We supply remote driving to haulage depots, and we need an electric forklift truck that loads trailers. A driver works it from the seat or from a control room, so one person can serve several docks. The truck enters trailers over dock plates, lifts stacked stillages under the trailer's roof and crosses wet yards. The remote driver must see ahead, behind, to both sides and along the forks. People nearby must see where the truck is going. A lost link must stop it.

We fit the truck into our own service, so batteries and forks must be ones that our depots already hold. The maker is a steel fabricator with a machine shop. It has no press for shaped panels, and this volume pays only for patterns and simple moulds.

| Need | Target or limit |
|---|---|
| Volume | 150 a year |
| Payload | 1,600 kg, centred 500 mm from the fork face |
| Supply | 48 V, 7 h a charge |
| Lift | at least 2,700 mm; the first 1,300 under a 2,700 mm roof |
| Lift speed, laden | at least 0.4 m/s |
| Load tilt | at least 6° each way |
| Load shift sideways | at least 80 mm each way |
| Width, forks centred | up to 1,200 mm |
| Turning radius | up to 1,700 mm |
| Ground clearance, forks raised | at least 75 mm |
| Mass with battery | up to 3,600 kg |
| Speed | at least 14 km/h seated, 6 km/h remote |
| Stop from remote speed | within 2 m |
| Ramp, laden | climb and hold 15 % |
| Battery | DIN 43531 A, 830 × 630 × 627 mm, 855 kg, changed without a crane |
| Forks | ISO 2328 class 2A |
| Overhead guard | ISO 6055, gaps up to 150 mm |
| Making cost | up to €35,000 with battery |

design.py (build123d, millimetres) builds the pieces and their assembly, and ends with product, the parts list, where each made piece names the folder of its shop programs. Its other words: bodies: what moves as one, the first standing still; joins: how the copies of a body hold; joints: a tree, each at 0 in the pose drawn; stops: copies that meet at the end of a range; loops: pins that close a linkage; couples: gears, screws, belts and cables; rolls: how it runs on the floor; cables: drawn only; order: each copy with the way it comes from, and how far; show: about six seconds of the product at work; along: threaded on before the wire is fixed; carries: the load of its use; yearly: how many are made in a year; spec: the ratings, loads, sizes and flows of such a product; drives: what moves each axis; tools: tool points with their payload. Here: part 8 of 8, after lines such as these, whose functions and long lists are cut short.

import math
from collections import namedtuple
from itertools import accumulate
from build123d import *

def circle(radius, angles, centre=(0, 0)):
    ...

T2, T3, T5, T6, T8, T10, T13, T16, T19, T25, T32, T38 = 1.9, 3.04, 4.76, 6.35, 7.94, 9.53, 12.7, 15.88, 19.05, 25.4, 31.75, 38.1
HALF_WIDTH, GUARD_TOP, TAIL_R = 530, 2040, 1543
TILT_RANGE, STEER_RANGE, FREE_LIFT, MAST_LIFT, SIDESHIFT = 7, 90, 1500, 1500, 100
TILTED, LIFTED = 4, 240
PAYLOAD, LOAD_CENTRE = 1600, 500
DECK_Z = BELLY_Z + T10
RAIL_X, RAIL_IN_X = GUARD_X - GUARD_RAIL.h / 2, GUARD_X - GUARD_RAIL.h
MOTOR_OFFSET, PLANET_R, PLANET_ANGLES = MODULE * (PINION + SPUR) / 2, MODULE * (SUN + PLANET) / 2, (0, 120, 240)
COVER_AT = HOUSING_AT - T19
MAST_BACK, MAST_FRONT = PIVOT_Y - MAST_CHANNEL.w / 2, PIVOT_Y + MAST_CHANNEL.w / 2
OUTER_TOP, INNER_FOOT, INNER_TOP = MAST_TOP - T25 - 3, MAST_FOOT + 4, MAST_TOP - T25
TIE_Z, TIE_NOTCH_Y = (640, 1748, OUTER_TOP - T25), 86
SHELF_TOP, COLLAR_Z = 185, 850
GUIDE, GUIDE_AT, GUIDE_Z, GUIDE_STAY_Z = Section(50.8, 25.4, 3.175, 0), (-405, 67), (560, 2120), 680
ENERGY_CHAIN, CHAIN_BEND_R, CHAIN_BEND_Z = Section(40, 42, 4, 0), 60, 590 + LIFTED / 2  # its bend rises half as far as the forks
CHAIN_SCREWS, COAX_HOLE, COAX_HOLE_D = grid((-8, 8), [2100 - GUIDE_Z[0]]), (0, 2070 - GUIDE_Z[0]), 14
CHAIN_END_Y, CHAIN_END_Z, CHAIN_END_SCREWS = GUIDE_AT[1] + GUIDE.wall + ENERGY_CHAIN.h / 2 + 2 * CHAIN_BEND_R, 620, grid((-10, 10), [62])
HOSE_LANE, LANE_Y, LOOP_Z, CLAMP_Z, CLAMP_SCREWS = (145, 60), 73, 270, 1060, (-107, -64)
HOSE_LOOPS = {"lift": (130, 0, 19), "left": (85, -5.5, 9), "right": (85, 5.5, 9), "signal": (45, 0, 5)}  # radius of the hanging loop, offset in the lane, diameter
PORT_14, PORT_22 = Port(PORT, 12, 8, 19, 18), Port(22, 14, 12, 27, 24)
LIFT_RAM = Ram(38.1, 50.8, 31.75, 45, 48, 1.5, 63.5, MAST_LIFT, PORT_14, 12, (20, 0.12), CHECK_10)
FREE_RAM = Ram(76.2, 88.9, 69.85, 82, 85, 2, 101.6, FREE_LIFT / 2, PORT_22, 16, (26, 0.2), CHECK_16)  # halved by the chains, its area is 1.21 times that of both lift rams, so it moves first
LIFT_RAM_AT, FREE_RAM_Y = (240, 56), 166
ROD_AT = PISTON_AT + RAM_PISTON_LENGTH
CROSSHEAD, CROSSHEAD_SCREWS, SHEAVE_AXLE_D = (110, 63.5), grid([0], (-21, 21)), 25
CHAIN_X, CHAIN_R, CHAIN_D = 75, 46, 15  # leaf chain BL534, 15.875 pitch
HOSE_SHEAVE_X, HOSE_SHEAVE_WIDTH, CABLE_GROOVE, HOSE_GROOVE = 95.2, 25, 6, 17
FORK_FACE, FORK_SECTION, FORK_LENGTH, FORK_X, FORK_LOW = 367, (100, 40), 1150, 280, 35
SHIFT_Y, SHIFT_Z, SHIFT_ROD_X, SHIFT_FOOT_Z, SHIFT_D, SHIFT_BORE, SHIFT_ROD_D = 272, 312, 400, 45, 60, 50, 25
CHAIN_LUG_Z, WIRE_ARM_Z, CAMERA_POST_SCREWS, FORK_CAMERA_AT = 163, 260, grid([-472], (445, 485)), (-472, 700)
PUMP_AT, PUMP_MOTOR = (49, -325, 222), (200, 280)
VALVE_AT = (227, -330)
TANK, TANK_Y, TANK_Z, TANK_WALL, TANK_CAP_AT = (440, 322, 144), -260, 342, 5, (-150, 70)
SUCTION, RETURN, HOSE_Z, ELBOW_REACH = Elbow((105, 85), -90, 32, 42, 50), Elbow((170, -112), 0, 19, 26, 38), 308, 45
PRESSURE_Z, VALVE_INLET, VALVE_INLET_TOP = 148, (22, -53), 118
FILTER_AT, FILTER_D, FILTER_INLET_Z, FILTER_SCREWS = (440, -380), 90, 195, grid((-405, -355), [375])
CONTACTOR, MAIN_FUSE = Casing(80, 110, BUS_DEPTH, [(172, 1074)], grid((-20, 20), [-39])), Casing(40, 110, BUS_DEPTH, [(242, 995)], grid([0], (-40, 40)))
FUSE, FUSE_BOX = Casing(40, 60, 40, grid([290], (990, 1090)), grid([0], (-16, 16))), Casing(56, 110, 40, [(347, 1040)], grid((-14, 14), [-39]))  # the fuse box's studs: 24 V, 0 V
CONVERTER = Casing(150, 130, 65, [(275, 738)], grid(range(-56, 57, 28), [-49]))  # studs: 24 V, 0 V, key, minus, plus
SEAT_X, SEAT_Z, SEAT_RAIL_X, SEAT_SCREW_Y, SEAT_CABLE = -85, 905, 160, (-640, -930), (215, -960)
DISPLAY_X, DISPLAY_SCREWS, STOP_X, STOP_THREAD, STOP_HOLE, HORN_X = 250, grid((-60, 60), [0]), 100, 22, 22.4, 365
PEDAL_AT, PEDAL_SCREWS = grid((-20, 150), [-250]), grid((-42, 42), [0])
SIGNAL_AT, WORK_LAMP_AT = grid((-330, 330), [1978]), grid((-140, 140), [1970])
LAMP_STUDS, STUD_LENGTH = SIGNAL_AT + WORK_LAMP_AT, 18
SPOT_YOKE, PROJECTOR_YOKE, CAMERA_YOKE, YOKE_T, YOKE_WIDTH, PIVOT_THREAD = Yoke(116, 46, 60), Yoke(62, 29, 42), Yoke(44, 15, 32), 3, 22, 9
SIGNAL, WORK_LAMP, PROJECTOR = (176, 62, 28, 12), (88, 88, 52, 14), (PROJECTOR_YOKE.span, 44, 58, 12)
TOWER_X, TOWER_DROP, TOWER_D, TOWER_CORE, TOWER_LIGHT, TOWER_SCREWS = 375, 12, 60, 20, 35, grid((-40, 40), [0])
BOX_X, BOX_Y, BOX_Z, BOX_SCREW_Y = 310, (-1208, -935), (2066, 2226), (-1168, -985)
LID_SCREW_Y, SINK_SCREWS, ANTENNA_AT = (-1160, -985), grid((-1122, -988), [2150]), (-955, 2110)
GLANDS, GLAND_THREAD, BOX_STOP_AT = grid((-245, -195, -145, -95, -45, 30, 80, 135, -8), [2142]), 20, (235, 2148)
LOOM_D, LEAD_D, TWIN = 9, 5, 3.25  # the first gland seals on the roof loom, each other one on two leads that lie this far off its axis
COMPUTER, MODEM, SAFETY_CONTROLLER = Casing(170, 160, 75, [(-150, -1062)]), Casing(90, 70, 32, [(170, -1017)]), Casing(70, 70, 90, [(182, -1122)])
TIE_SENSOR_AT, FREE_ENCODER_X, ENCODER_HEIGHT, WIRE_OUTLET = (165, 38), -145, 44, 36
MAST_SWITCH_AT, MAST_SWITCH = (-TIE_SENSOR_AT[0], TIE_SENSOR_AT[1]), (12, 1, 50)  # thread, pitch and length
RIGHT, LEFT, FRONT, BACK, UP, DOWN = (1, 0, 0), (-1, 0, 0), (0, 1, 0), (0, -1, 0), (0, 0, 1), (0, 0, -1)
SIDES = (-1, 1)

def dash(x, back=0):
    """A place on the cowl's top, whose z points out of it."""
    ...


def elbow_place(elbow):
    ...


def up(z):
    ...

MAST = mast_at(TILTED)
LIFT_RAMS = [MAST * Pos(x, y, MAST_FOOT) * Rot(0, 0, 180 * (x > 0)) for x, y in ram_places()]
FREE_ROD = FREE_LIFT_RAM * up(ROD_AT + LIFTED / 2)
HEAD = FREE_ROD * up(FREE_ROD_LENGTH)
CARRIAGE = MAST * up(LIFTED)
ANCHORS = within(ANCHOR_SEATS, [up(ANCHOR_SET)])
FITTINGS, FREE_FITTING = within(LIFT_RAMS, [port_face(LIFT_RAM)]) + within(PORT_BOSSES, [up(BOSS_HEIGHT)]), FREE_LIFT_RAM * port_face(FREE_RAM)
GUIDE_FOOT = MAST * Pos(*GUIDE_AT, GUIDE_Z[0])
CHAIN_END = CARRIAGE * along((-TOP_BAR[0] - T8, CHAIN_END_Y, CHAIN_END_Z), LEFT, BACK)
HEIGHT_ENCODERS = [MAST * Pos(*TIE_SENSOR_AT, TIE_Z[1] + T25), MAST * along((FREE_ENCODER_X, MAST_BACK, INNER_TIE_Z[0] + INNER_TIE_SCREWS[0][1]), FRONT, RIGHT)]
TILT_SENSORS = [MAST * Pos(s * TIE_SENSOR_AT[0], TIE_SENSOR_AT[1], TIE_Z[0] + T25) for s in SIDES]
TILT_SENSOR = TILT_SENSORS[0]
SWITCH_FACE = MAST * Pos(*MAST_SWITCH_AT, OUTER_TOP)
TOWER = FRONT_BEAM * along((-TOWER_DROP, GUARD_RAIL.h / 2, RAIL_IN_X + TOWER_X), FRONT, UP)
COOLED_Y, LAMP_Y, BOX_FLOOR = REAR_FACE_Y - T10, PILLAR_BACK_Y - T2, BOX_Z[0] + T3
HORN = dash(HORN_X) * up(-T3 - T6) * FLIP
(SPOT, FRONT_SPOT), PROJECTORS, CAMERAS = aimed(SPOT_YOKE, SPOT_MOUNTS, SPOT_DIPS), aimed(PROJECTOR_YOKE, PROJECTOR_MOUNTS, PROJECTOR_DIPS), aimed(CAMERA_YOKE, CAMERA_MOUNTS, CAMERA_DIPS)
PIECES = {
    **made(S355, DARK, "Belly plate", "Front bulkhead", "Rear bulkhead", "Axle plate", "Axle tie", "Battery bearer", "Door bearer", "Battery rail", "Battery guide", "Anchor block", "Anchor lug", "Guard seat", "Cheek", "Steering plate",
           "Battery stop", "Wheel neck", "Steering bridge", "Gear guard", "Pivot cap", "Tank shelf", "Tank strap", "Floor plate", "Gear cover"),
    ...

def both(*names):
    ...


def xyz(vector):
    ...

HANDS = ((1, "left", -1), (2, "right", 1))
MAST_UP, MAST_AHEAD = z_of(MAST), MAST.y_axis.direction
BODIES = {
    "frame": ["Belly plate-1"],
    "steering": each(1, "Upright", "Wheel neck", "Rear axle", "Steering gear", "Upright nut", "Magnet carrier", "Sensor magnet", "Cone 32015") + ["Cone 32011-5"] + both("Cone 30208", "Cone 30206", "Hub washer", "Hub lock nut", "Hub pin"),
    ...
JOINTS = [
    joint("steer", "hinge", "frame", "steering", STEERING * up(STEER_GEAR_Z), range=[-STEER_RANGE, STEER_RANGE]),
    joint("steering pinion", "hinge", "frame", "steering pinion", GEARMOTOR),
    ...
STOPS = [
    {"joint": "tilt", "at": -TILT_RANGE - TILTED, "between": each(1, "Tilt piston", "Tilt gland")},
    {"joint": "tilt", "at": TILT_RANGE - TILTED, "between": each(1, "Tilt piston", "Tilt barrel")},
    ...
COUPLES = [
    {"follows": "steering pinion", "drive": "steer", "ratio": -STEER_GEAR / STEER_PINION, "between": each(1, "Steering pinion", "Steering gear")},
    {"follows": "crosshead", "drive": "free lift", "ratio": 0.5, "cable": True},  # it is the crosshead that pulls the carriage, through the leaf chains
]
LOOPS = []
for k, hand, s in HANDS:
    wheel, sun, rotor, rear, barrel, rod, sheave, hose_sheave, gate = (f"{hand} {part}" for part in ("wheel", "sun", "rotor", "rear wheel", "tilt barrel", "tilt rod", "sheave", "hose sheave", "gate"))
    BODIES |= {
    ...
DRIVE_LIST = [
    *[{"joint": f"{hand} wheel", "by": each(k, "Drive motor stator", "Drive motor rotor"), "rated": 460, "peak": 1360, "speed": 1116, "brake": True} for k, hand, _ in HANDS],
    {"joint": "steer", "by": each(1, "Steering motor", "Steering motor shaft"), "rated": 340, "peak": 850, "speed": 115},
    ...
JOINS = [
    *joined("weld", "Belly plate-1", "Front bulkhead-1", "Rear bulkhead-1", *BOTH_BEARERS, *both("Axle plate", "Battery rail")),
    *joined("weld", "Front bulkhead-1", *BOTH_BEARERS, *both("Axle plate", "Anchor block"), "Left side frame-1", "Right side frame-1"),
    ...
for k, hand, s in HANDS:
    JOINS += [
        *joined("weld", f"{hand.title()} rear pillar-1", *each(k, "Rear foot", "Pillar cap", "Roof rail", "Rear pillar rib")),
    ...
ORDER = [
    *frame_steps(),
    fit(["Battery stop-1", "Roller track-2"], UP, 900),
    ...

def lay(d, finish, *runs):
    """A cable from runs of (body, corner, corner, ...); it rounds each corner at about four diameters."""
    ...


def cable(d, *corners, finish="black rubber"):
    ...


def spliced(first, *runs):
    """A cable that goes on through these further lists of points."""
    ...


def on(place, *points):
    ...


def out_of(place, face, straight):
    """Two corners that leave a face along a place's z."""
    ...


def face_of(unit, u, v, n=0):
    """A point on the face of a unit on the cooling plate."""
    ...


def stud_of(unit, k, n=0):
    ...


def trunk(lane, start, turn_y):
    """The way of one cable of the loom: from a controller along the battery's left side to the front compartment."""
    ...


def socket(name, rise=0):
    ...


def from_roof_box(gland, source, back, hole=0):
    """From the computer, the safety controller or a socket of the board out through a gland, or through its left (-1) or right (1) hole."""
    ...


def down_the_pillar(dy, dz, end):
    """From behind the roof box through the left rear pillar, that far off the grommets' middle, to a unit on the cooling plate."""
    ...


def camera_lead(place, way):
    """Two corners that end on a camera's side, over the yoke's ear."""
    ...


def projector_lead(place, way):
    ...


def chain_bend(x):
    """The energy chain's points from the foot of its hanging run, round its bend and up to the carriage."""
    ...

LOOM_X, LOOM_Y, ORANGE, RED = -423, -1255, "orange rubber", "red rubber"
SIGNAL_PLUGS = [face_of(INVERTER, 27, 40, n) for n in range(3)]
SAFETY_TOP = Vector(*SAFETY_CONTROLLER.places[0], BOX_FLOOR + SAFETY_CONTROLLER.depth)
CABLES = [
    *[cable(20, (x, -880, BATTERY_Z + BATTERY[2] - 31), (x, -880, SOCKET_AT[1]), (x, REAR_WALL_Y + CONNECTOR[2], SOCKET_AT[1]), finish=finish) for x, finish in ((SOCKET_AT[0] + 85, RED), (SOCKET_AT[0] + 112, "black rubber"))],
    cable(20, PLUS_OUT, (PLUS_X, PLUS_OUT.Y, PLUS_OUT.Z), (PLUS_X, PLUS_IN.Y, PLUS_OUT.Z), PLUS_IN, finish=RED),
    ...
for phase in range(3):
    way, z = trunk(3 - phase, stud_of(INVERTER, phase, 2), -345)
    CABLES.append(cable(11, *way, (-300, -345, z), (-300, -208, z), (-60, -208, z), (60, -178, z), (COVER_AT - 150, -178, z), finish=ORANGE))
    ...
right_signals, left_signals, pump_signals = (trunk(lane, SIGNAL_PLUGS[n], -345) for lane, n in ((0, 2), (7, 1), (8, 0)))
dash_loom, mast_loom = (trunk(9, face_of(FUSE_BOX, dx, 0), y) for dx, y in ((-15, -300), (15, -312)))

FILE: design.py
CABLES += [
    cable(7, *right_signals[0], (-300, -345, 184), (-300, -208, 184), (-60, -208, 184), (60, -160, 196), (COVER_AT - 150, -160, 196)),
    cable(7, *left_signals[0], (-300, -345, 268), (-300, -180, 268), (-270, -180, 265), (50 - COVER_AT, -180, 265)),
    *[cable(5, (s * (COVER_AT - 150), -172, 250), (s * 62, -172, 250), (s * 62, -MOTOR_OFFSET - 80, 250)) for s in SIDES],
    cable(7, *pump_signals[0], (PUMP_AT[0] - PUMP_MOTOR[1], -345, 280)),
    cable(8, SIGNAL_PLUGS[0], *trunk(8.4, SIGNAL_PLUGS[0] + Vector(-12, 0, 0), -330)[0][1:], (-285, -330, 285), (-285, -215, 279), (208, -215, 279), (208, -278, 300), (208, -278, DECK_Z + 150)),
    *[cable(5, (208, y + 35, DECK_Z + 150), (208, y + 35, DECK_Z + 172), (208, y - 4, DECK_Z + 172), (208, y - 4, DECK_Z + 150)) for y in (-313, -348, -383)],
    cable(9, *dash_loom[0], (-263, -300, 300), (-263, -205, 328), (-263, -88, 328), (-263, -84, 430), (SEAT_X, -84, 430), (SEAT_X, -112, 560), *out_of(dash(SEAT_X), 0, -60)[::-1]),
    cable(5, *out_of(dash(SEAT_X), 0, -100), *out_of(dash(DISPLAY_X - 4), 0, -100)[::-1]),
    cable(5, *out_of(dash(DISPLAY_X + 4), 0, -80), *out_of(HORN, 40, 30)[::-1]),
    *[cable(5, (x, y + 37, 512), (x, -125, 512), (SEAT_X + 10, -125, 512), (SEAT_X + 10, -125, 600), *out_of(dash(SEAT_X + 6), 0, -60)[::-1]) for x, y in PEDAL_AT],
    cable(6, face_of(FUSE_BOX, 0, -15), face_of(FUSE_BOX, 0, -15) - Vector(0, 30, 0), (330, -1190, 868), (137, -1150, 868), (137, -1010, 868), (137, SEAT_CABLE[1], 830), (*SEAT_CABLE, 830), (*SEAT_CABLE, 940),
          (SEAT_X + 256, -930, 1000)),
    lay(7, "black rubber", ("frame", *mast_loom[0], (-270, -312, 292), (-270, -198, 296), (-20, -198, 296), (-20, -10, 296)), ("outer mast", *on(MAST, (-45, 24, 420), (-TIE_SENSOR_AT[0], -12, 676)), *on(TILT_SENSOR, (0, -20, 11)))),
    lay(5, "black rubber", ("outer mast", *on(TILT_SENSOR, (0, 0, 22), (0, 0, 60)), *on(MAST, (-TIE_SENSOR_AT[0], -8, 800), *[(s * TIE_SENSOR_AT[0], -8, TIE_Z[1] + T25 + 22) for s in SIDES]), *on(HEIGHT_ENCODERS[0], (0, -20, 22)))),
    lay(5, "black rubber", ("outer mast", *on(TILT_SENSOR, (-10, 0, 22), (-10, 0, 60)), *on(MAST, *[(MAST_SWITCH_AT[0] - 10, -8, z) for z in (800, 1840)]), *out_of(SWITCH_FACE, -MAST_SWITCH[2] - 12, -40)[::-1])),
    lay(5, "black rubber", ("outer mast", *on(TILT_SENSORS[0], (22, 0, 16)), *on(TILT_SENSORS[1], (-22, 0, 16)))),
    lay(1, "steel", ("outer mast", *on(HEIGHT_ENCODERS[0], (0, 0, ENCODER_HEIGHT))), ("inner mast", *on(MAST, (*TIE_SENSOR_AT, INNER_TOP)))),
]
for lane, start, aside in ((12.7, stud_of(FUSE, 1, 1), 8), (13.1, stud_of(CONVERTER, 2), 13)):  # the key line, out and back, beside the dash loom
    way, z = trunk(lane, start, -335)
    CABLES.append(cable(4, *way, (-358, -335, z), (-325, -335, 300 + aside), (aside - 263, -335, 300 + aside), (aside - 263, -205, 328), (aside - 263, -130, 328), (-263, -84 - aside, 328),
                        (-263, -84 - aside, 430 + aside), (-225, -84, 430 + aside), (SEAT_X - aside, -84, 430 + aside), (SEAT_X - aside, -112, 560),
                        *on(dash(SEAT_X), (-aside, 0, -102 - aside)), *on(dash(DISPLAY_X), *[(0, 2 * aside - 21, z) for z in (-102 - aside, 0)]), finish=RED))

# Roof loom, stop circuit, cameras and lamps
ALONG_THE_GUARD = [Vector(p) for p in ((-300, -1255, 2050), (-400, -1100, 2050), (-425, -900, 1950), (-425, -480, 1905), (-415, -365, 1890), (-415, -290, 1500))]
CHAIN_Y = CHAIN_END_Y - 2 * CHAIN_BEND_R
CABLES += [
    cable(LOOM_D, *from_roof_box(0, "truck", -1275), *down_the_pillar(3.3, 0, face_of(FUSE_BOX, 0, 45))),
    cable(LEAD_D, *from_roof_box(8, "safety", -1290, -1), *down_the_pillar(-4.6, 2.6, face_of(CONTACTOR, 0, 0))),
    cable(LEAD_D, *from_roof_box(8, "safety", -1296, 1), *down_the_pillar(-4.6, -2.6, SIGNAL_PLUGS[0] - Vector(30, 0, 0))),
    cable(LEAD_D, *from_roof_box(1, "safety", -1268, 1), *[p + Vector(6, 0, 0) for p in ALONG_THE_GUARD], (-409, -312, 950), (-409, -312, 825), *out_of(dash(STOP_X), -40, -50)[::-1]),
    cable(5, SAFETY_TOP + Vector(0, 22, 0), SAFETY_TOP + Vector(0, 22, 30), (SAFETY_TOP.X, -1025, SAFETY_TOP.Z + 30), (SAFETY_TOP.X, -1025, BOX_FLOOR + MODEM.depth)),
    cable(LEAD_D, *from_roof_box(5, "tower", -1268, 1), (335, -1268, 2050), (TOWER_X, -1100, 2050), *on(TOWER, (0, 0, 320), (0, 0, TOWER_D + 6))),
    cable(6, socket("computer"), socket("computer", 45), (COMPUTER.places[0][0] + COMPUTER.width / 2, socket("computer").Y, socket("computer", 45).Z)),
    cable(5, socket("safety"), socket("safety", 45), (100, socket("safety").Y, 2123), (100, -1110, 2123), (SAFETY_CONTROLLER.places[0][0] - 35, -1110, 2123)),
    cable(5, socket("modem"), socket("modem", 60), (150, socket("modem").Y, 2138), (150, socket("modem").Y, BOX_FLOOR + MODEM.depth)),
    cable(5, (-100, -1000, BOX_FLOOR + COMPUTER.depth), (-100, -1000, 2175), (175, -990, 2175), (175, -990, BOX_FLOOR + MODEM.depth)),
    cable(5, (170, -1122, BOX_FLOOR + SAFETY_CONTROLLER.depth), (170, -1122, 2195), (BOX_STOP_AT[0], -1122, 2195), (BOX_STOP_AT[0], -1122, BOX_STOP_AT[1]), (BOX_STOP_AT[0], BOX_Y[0] + 40, BOX_STOP_AT[1])),
    *[cable(4, (200, -992, BOX_FLOOR + MODEM.depth), (200, -992, 2125), (s * 235, -950, 2125), (s * 260, *ANTENNA_AT), (s * (BOX_X - STUD_LENGTH), *ANTENNA_AT)) for s in SIDES],
    cable(LEAD_D, *from_roof_box(4, "computer", -1262, -1), (-48, -1262, 2060), (-48, -1347, 2060), (-48, -1347, 1875), *camera_lead(CAMERAS[2], -1)),
    cable(LEAD_D, *from_roof_box(4, "lamps", -1270, 1), *on(SPOT, (0, 110, SPOT_YOKE.pivot), (0, 52, SPOT_YOKE.pivot))),
    cable(LEAD_D, *on(SPOT, *[(*circle(r, [-45])[0], SPOT_YOKE.pivot) for r in (52, 90)]), *projector_lead(PROJECTORS[2], 1)),
    cable(LEAD_D, *projector_lead(PROJECTORS[1], 1)[::-1], (470, -640, 2012), (470, -424, 1996), (75, -424, 1996), (75, -370, 2080), *on(FRONT_SPOT, *[(0, -r, SPOT_YOKE.pivot) for r in (90, 52)])),
    cable(LEAD_D, *from_roof_box(5, "computer", -1256, -1), (50, -1256, 2050), (50, -1135, 2050), (50, -1135, 1880), *camera_lead(CAMERAS[3], -1)),
    spliced(lay(LEAD_D, "black rubber", ("frame", *from_roof_box(1, "computer", -1260, -1), *ALONG_THE_GUARD, (-415, -140, 960), (-415, -50, 560)),
                ("outer mast", *on(MAST, (GUIDE_AT[0], 10, 535), (GUIDE_AT[0], 48, 535)), *on(GUIDE_FOOT, (0, -19, COAX_HOLE[1]), (0, CHAIN_Y - GUIDE_AT[1], COAX_HOLE[1]), (0, CHAIN_Y - GUIDE_AT[1], 400)))),
            chain_bend(GUIDE_AT[0]),
            lay(LEAD_D, "black rubber", ("carriage", *on(CHAIN_END, (0, 50, 20), (0, 240, 20))), ("forks", *on(CAMERAS[4], (0, 160, 15), (0, CAMERA_YOKE.span / 2, 15))))["through"]),
    *[{"d": 16, "finish": "black plastic", "through": chain_bend(GUIDE_AT[0] + 12 * s)} for s in SIDES],
]
for k, hand, s in HANDS:
    side_gland, lamp_gland = (2, 3) if s < 0 else (7, 6)
    for source, hole, y, (near, end) in (("computer", -1, -1260, camera_lead(CAMERAS[k - 1], -s)), ("lamps", 1, -1266, projector_lead(PROJECTORS[k - 1], -s))):
        CABLES.append(cable(LEAD_D, *from_roof_box(side_gland, source, y, hole), (s * 345, y, 2050), (s * 400, -1100, 2050), (s * (RAIL_IN_X - 15), -960, end.Z), near, end))
    for hole, (x, z), (_, height, *_) in ((-s, WORK_LAMP_AT[k - 1], WORK_LAMP), (s, SIGNAL_AT[k - 1], SIGNAL)):
        CABLES.append(cable(LEAD_D, *from_roof_box(lamp_gland, "lamps", -1282, hole), (x - 30 * s, -1282, 2050), (x - 30 * s, -1282, z + height / 2)))


def hanging_loop(name, before, rise, top, *after):
    """Over the runs before to the clamp on the outer mast, down, round in a half circle, up to top behind the inner mast's lower tie, and on through the corners after."""
    r, offset, d = HOSE_LOOPS[name]
    y = LANE_Y + offset
    down = lay(d, "black rubber", *before, ("outer mast", *on(MAST, (-r, y, CLAMP_Z + rise), (-r, y, CLAMP_Z - 15))))
    bend = [["inner mast", xyz(*on(MAST, (x, y, LOOP_Z + z))), xyz((MAST_UP * x - Vector(z, 0, 0)) / r)] for x, z in circle(r, range(180, 360, 45))]
    return spliced(down, bend, lay(d, "black rubber", ("inner mast", *on(MAST, (r, y, LOOP_Z), (r, y, top)), *after))["through"])


def toward_sheave(x):
    return on(MAST, (x, FREE_RAM_Y - CHAIN_R, 420), (x, FREE_RAM_Y - CHAIN_R, COLLAR_Z))


def over_sheave(x):
    """A cable's points over the crosshead's sheave at x, from the rear to the front."""
    return [["crosshead", xyz(*on(HEAD, (x, y, CROSSHEAD[1] / 2 + z))), xyz(MAST_UP * (-y / CHAIN_R) + MAST_AHEAD * (z / CHAIN_R))] for y, z in circle(CHAIN_R, range(180, -1, -45))]


def to_sideshift(rising, x):
    """A cable that rises in the inner mast goes on over a hose sheave and down to the sideshift cylinder."""
    slant = SHIFT_D / 2 * math.sqrt(0.5)
    corners = on(CARRIAGE, (x, FREE_RAM_Y + CHAIN_R, 450), (x, FREE_RAM_Y + CHAIN_R, SHIFT_Z + SHIFT_Y - FREE_RAM_Y - CHAIN_R), (x, SHIFT_Y - slant, SHIFT_Z + slant))
    return spliced(rising, over_sheave(x), lay(rising["d"], "black rubber", ("carriage", *corners))["through"])


# Oil lines, 56 l/min at full lift speed: suction, pressure and the return through the filter, then the valve's lift, tilt and sideshift sections.
# Where the free lift's line doesn't flex it is bent steel tube, drawn as one with its hose
VALVE_FRONT, VALVE_SIDE, FILTER_SIDE = VALVE_AT[1] + 69, VALVE_AT[0] + 45, FILTER_AT[0] - FILTER_D / 2 - 10
INLET = Vector(VALVE_AT[0] + VALVE_INLET[0], VALVE_AT[1] + VALVE_INLET[1], DECK_Z + VALVE_INLET_TOP)
PUMP_PORT_X, SIGNAL_X = SUCTION.at[0], -HOSE_SHEAVE_X - CABLE_GROOVE
CABLES += [
    cable(SUCTION.hose, *on(elbow_place(SUCTION), (ELBOW_REACH, 0, HOSE_Z - TANK_Z)), (PUMP_PORT_X, PUMP_AT[1] + ELBOW_REACH, HOSE_Z)),
    cable(16, (PUMP_PORT_X, PUMP_AT[1] - 24, PRESSURE_Z), (PUMP_PORT_X, -412, PRESSURE_Z), (PUMP_PORT_X, -412, INLET.Z + 57), INLET + Vector(0, 0, 57), INLET, finish="zinc steel"),
    cable(RETURN.hose, (VALVE_SIDE, FILTER_AT[1], FILTER_INLET_Z), (FILTER_SIDE, FILTER_AT[1], FILTER_INLET_Z)),
    cable(RETURN.hose, (FILTER_SIDE, FILTER_AT[1], HOSE_Z), *on(elbow_place(RETURN), (ELBOW_REACH, 0, HOSE_Z - TANK_Z))),
    hanging_loop("lift", [("frame", (205, VALVE_FRONT, 160), (205, -196, 160), (0, -196, 160), (0, -30, 160)), ("outer mast", *on(MAST, (0, 24, 240), (0, 24, 450), (10, -8, 620), (25, -14, CLAMP_Z + 120)))],
                 120, 440, *on(MAST, (155, 200, 440)), *out_of(FREE_FITTING, PORT_22.nose, 77)[::-1]),
    hanging_loop("signal", [("outer mast", *on(TILT_SENSOR, (10, 0, 22), (10, 0, 60)), *on(MAST, (-110, 30, CLAMP_Z + 50)))],
                 50, 300, *on(MAST, (10, 99, 325), (FREE_ENCODER_X, 99, 325)), *on(HEIGHT_ENCODERS[1], (0, -85, 14), (0, -20, 14))),
    to_sideshift(lay(5, "black rubber", ("inner mast", *on(HEIGHT_ENCODERS[1], (12, -20, 14), (12, -90, 14)), *toward_sheave(SIGNAL_X))), SIGNAL_X),
    lay(1, "steel", ("inner mast", *on(HEIGHT_ENCODERS[1], (0, -20, WIRE_OUTLET))), ("carriage", *on(CARRIAGE, (FREE_ENCODER_X, MAST_BACK + WIRE_OUTLET, WIRE_ARM_Z)))),
]
for k, hand, s in HANDS:
    port, groove = 244 + 16 * s, s * (HOSE_SHEAVE_X + HOSE_GROOVE)
    to_the_clamp = [("frame", (port, VALVE_FRONT, 180), (port, -210 + 6 * s, 180), (22 * s, -210 + 6 * s, 180), (22 * s, -30, 180)),
                    ("outer mast", *on(MAST, (22 * s, 24, 260), (22 * s, 24, 450), (6 * s - 20, -4, 620), (6 * s - 20, -4, CLAMP_Z + 70)))]
    CABLES += [
        lay(16, "black rubber", ("frame", (port, VALVE_FRONT, 138), (port, -200 + 9 * s, 138), (22 * s, -200 + 9 * s, 138), (22 * s, -30, 138)), ("outer mast", *out_of(FITTINGS[k - 1], PORT_14.nose, 176)[::-1])),
        to_sideshift(hanging_loop(hand, to_the_clamp, 70, 345, *toward_sheave(groove)), groove),
        {"d": CHAIN_D, "finish": "blackened steel", "through": [["inner mast", xyz(*on(ANCHORS[k - 1], (0, 0, 40))), xyz(MAST_UP)], *over_sheave(s * CHAIN_X),
                                                                ["carriage", xyz(*on(ANCHORS[k + 1], (0, 0, 40))), xyz(-MAST_UP)]]},
    ]
    for n, fitting in enumerate(FITTINGS[2 * k:2 * k + 2]):
        if s < 0:
            way = [(252 - 22 * n, VALVE_FRONT, 198), (252 - 22 * n, -216, 198 + 6 * n), (100, -216, 204 + 12 * n), (-250, -214, 204 + 12 * n)]
        else:
            way = [(VALVE_SIDE, -348 + 35 * n, 190), (VALVE_SIDE + 40, -348 + 35 * n, 190)]
        CABLES.append(lay(9, "black rubber", ("frame", *way), (f"{hand} tilt barrel", *out_of(fitting, PORT_14.nose, 45)[::-1])))


product = {
    "name": "Remotely driven three-wheel electric forklift",
    "yearly": 150,
    "pieces": PIECES,
    "bodies": BODIES,
    "joins": JOINS,
    "joints": JOINTS,
    "stops": STOPS,
    "loops": LOOPS,
    "couples": COUPLES,
    "drives": DRIVE_LIST,
    "tools": [{"on": "Fork frame-1", "at": xyz((CARRIAGE * Pos(0, FORK_FACE + LOAD_CENTRE, FORK_LOW + FORK_SECTION[1])).position), "payload_kg": PAYLOAD}],
    "rolls": {"along": FRONT, "wheels": [[f"{hand} {wheel}", f"{tyre}-{k}"] for wheel, tyre in (("wheel", "Front tyre"), ("rear wheel", "Rear tyre")) for k, hand, _ in HANDS]},
    "carries": [{"on": both("Fork"), "newtons": round(PAYLOAD * 9.81)}, {"on": ["Seat-1"], "newtons": 1100}],
    "cables": CABLES,
    "order": ORDER,
    "show": [
        {"move": {"roll": 900}, "seconds": 1.2},
        {"move": {"tilt": -TILTED, "free lift": FREE_LIFT - LIFTED}, "seconds": 1.2},
        {"move": {"mast lift": 900, "sideshift": SIDESHIFT}, "seconds": 1},
        {"move": {"mast lift": 0, "sideshift": 0}, "seconds": 0.9},
        {"move": {"tilt": TILT_RANGE - TILTED, "free lift": 0}, "seconds": 1},
        {"move": {"roll": 0}, "seconds": 1},
        {"move": {"steer": 70, "hand wheel": -360}, "seconds": 0.8},
    ],
    "spec": {"grams": 2960000, "size": [2 * HALF_WIDTH, None, None], "volts": 48, "watts": 21000, "run_hours": 7,
             "flows": [{"of": "hydraulic oil", "bar": 200, "in": xyz(*on(fitting, (0, 0, ram.port.nose - 2))), "out": xyz(*on(rod, ((ram.rod + ram.bore) / 4, 0, 10))), "bore": 3}
                       for ram, fitting, rod in ((FREE_RAM, FREE_FITTING, FREE_ROD), (LIFT_RAM, FITTINGS[0], LIFT_RAMS[0] * up(ROD_AT)))]},
}
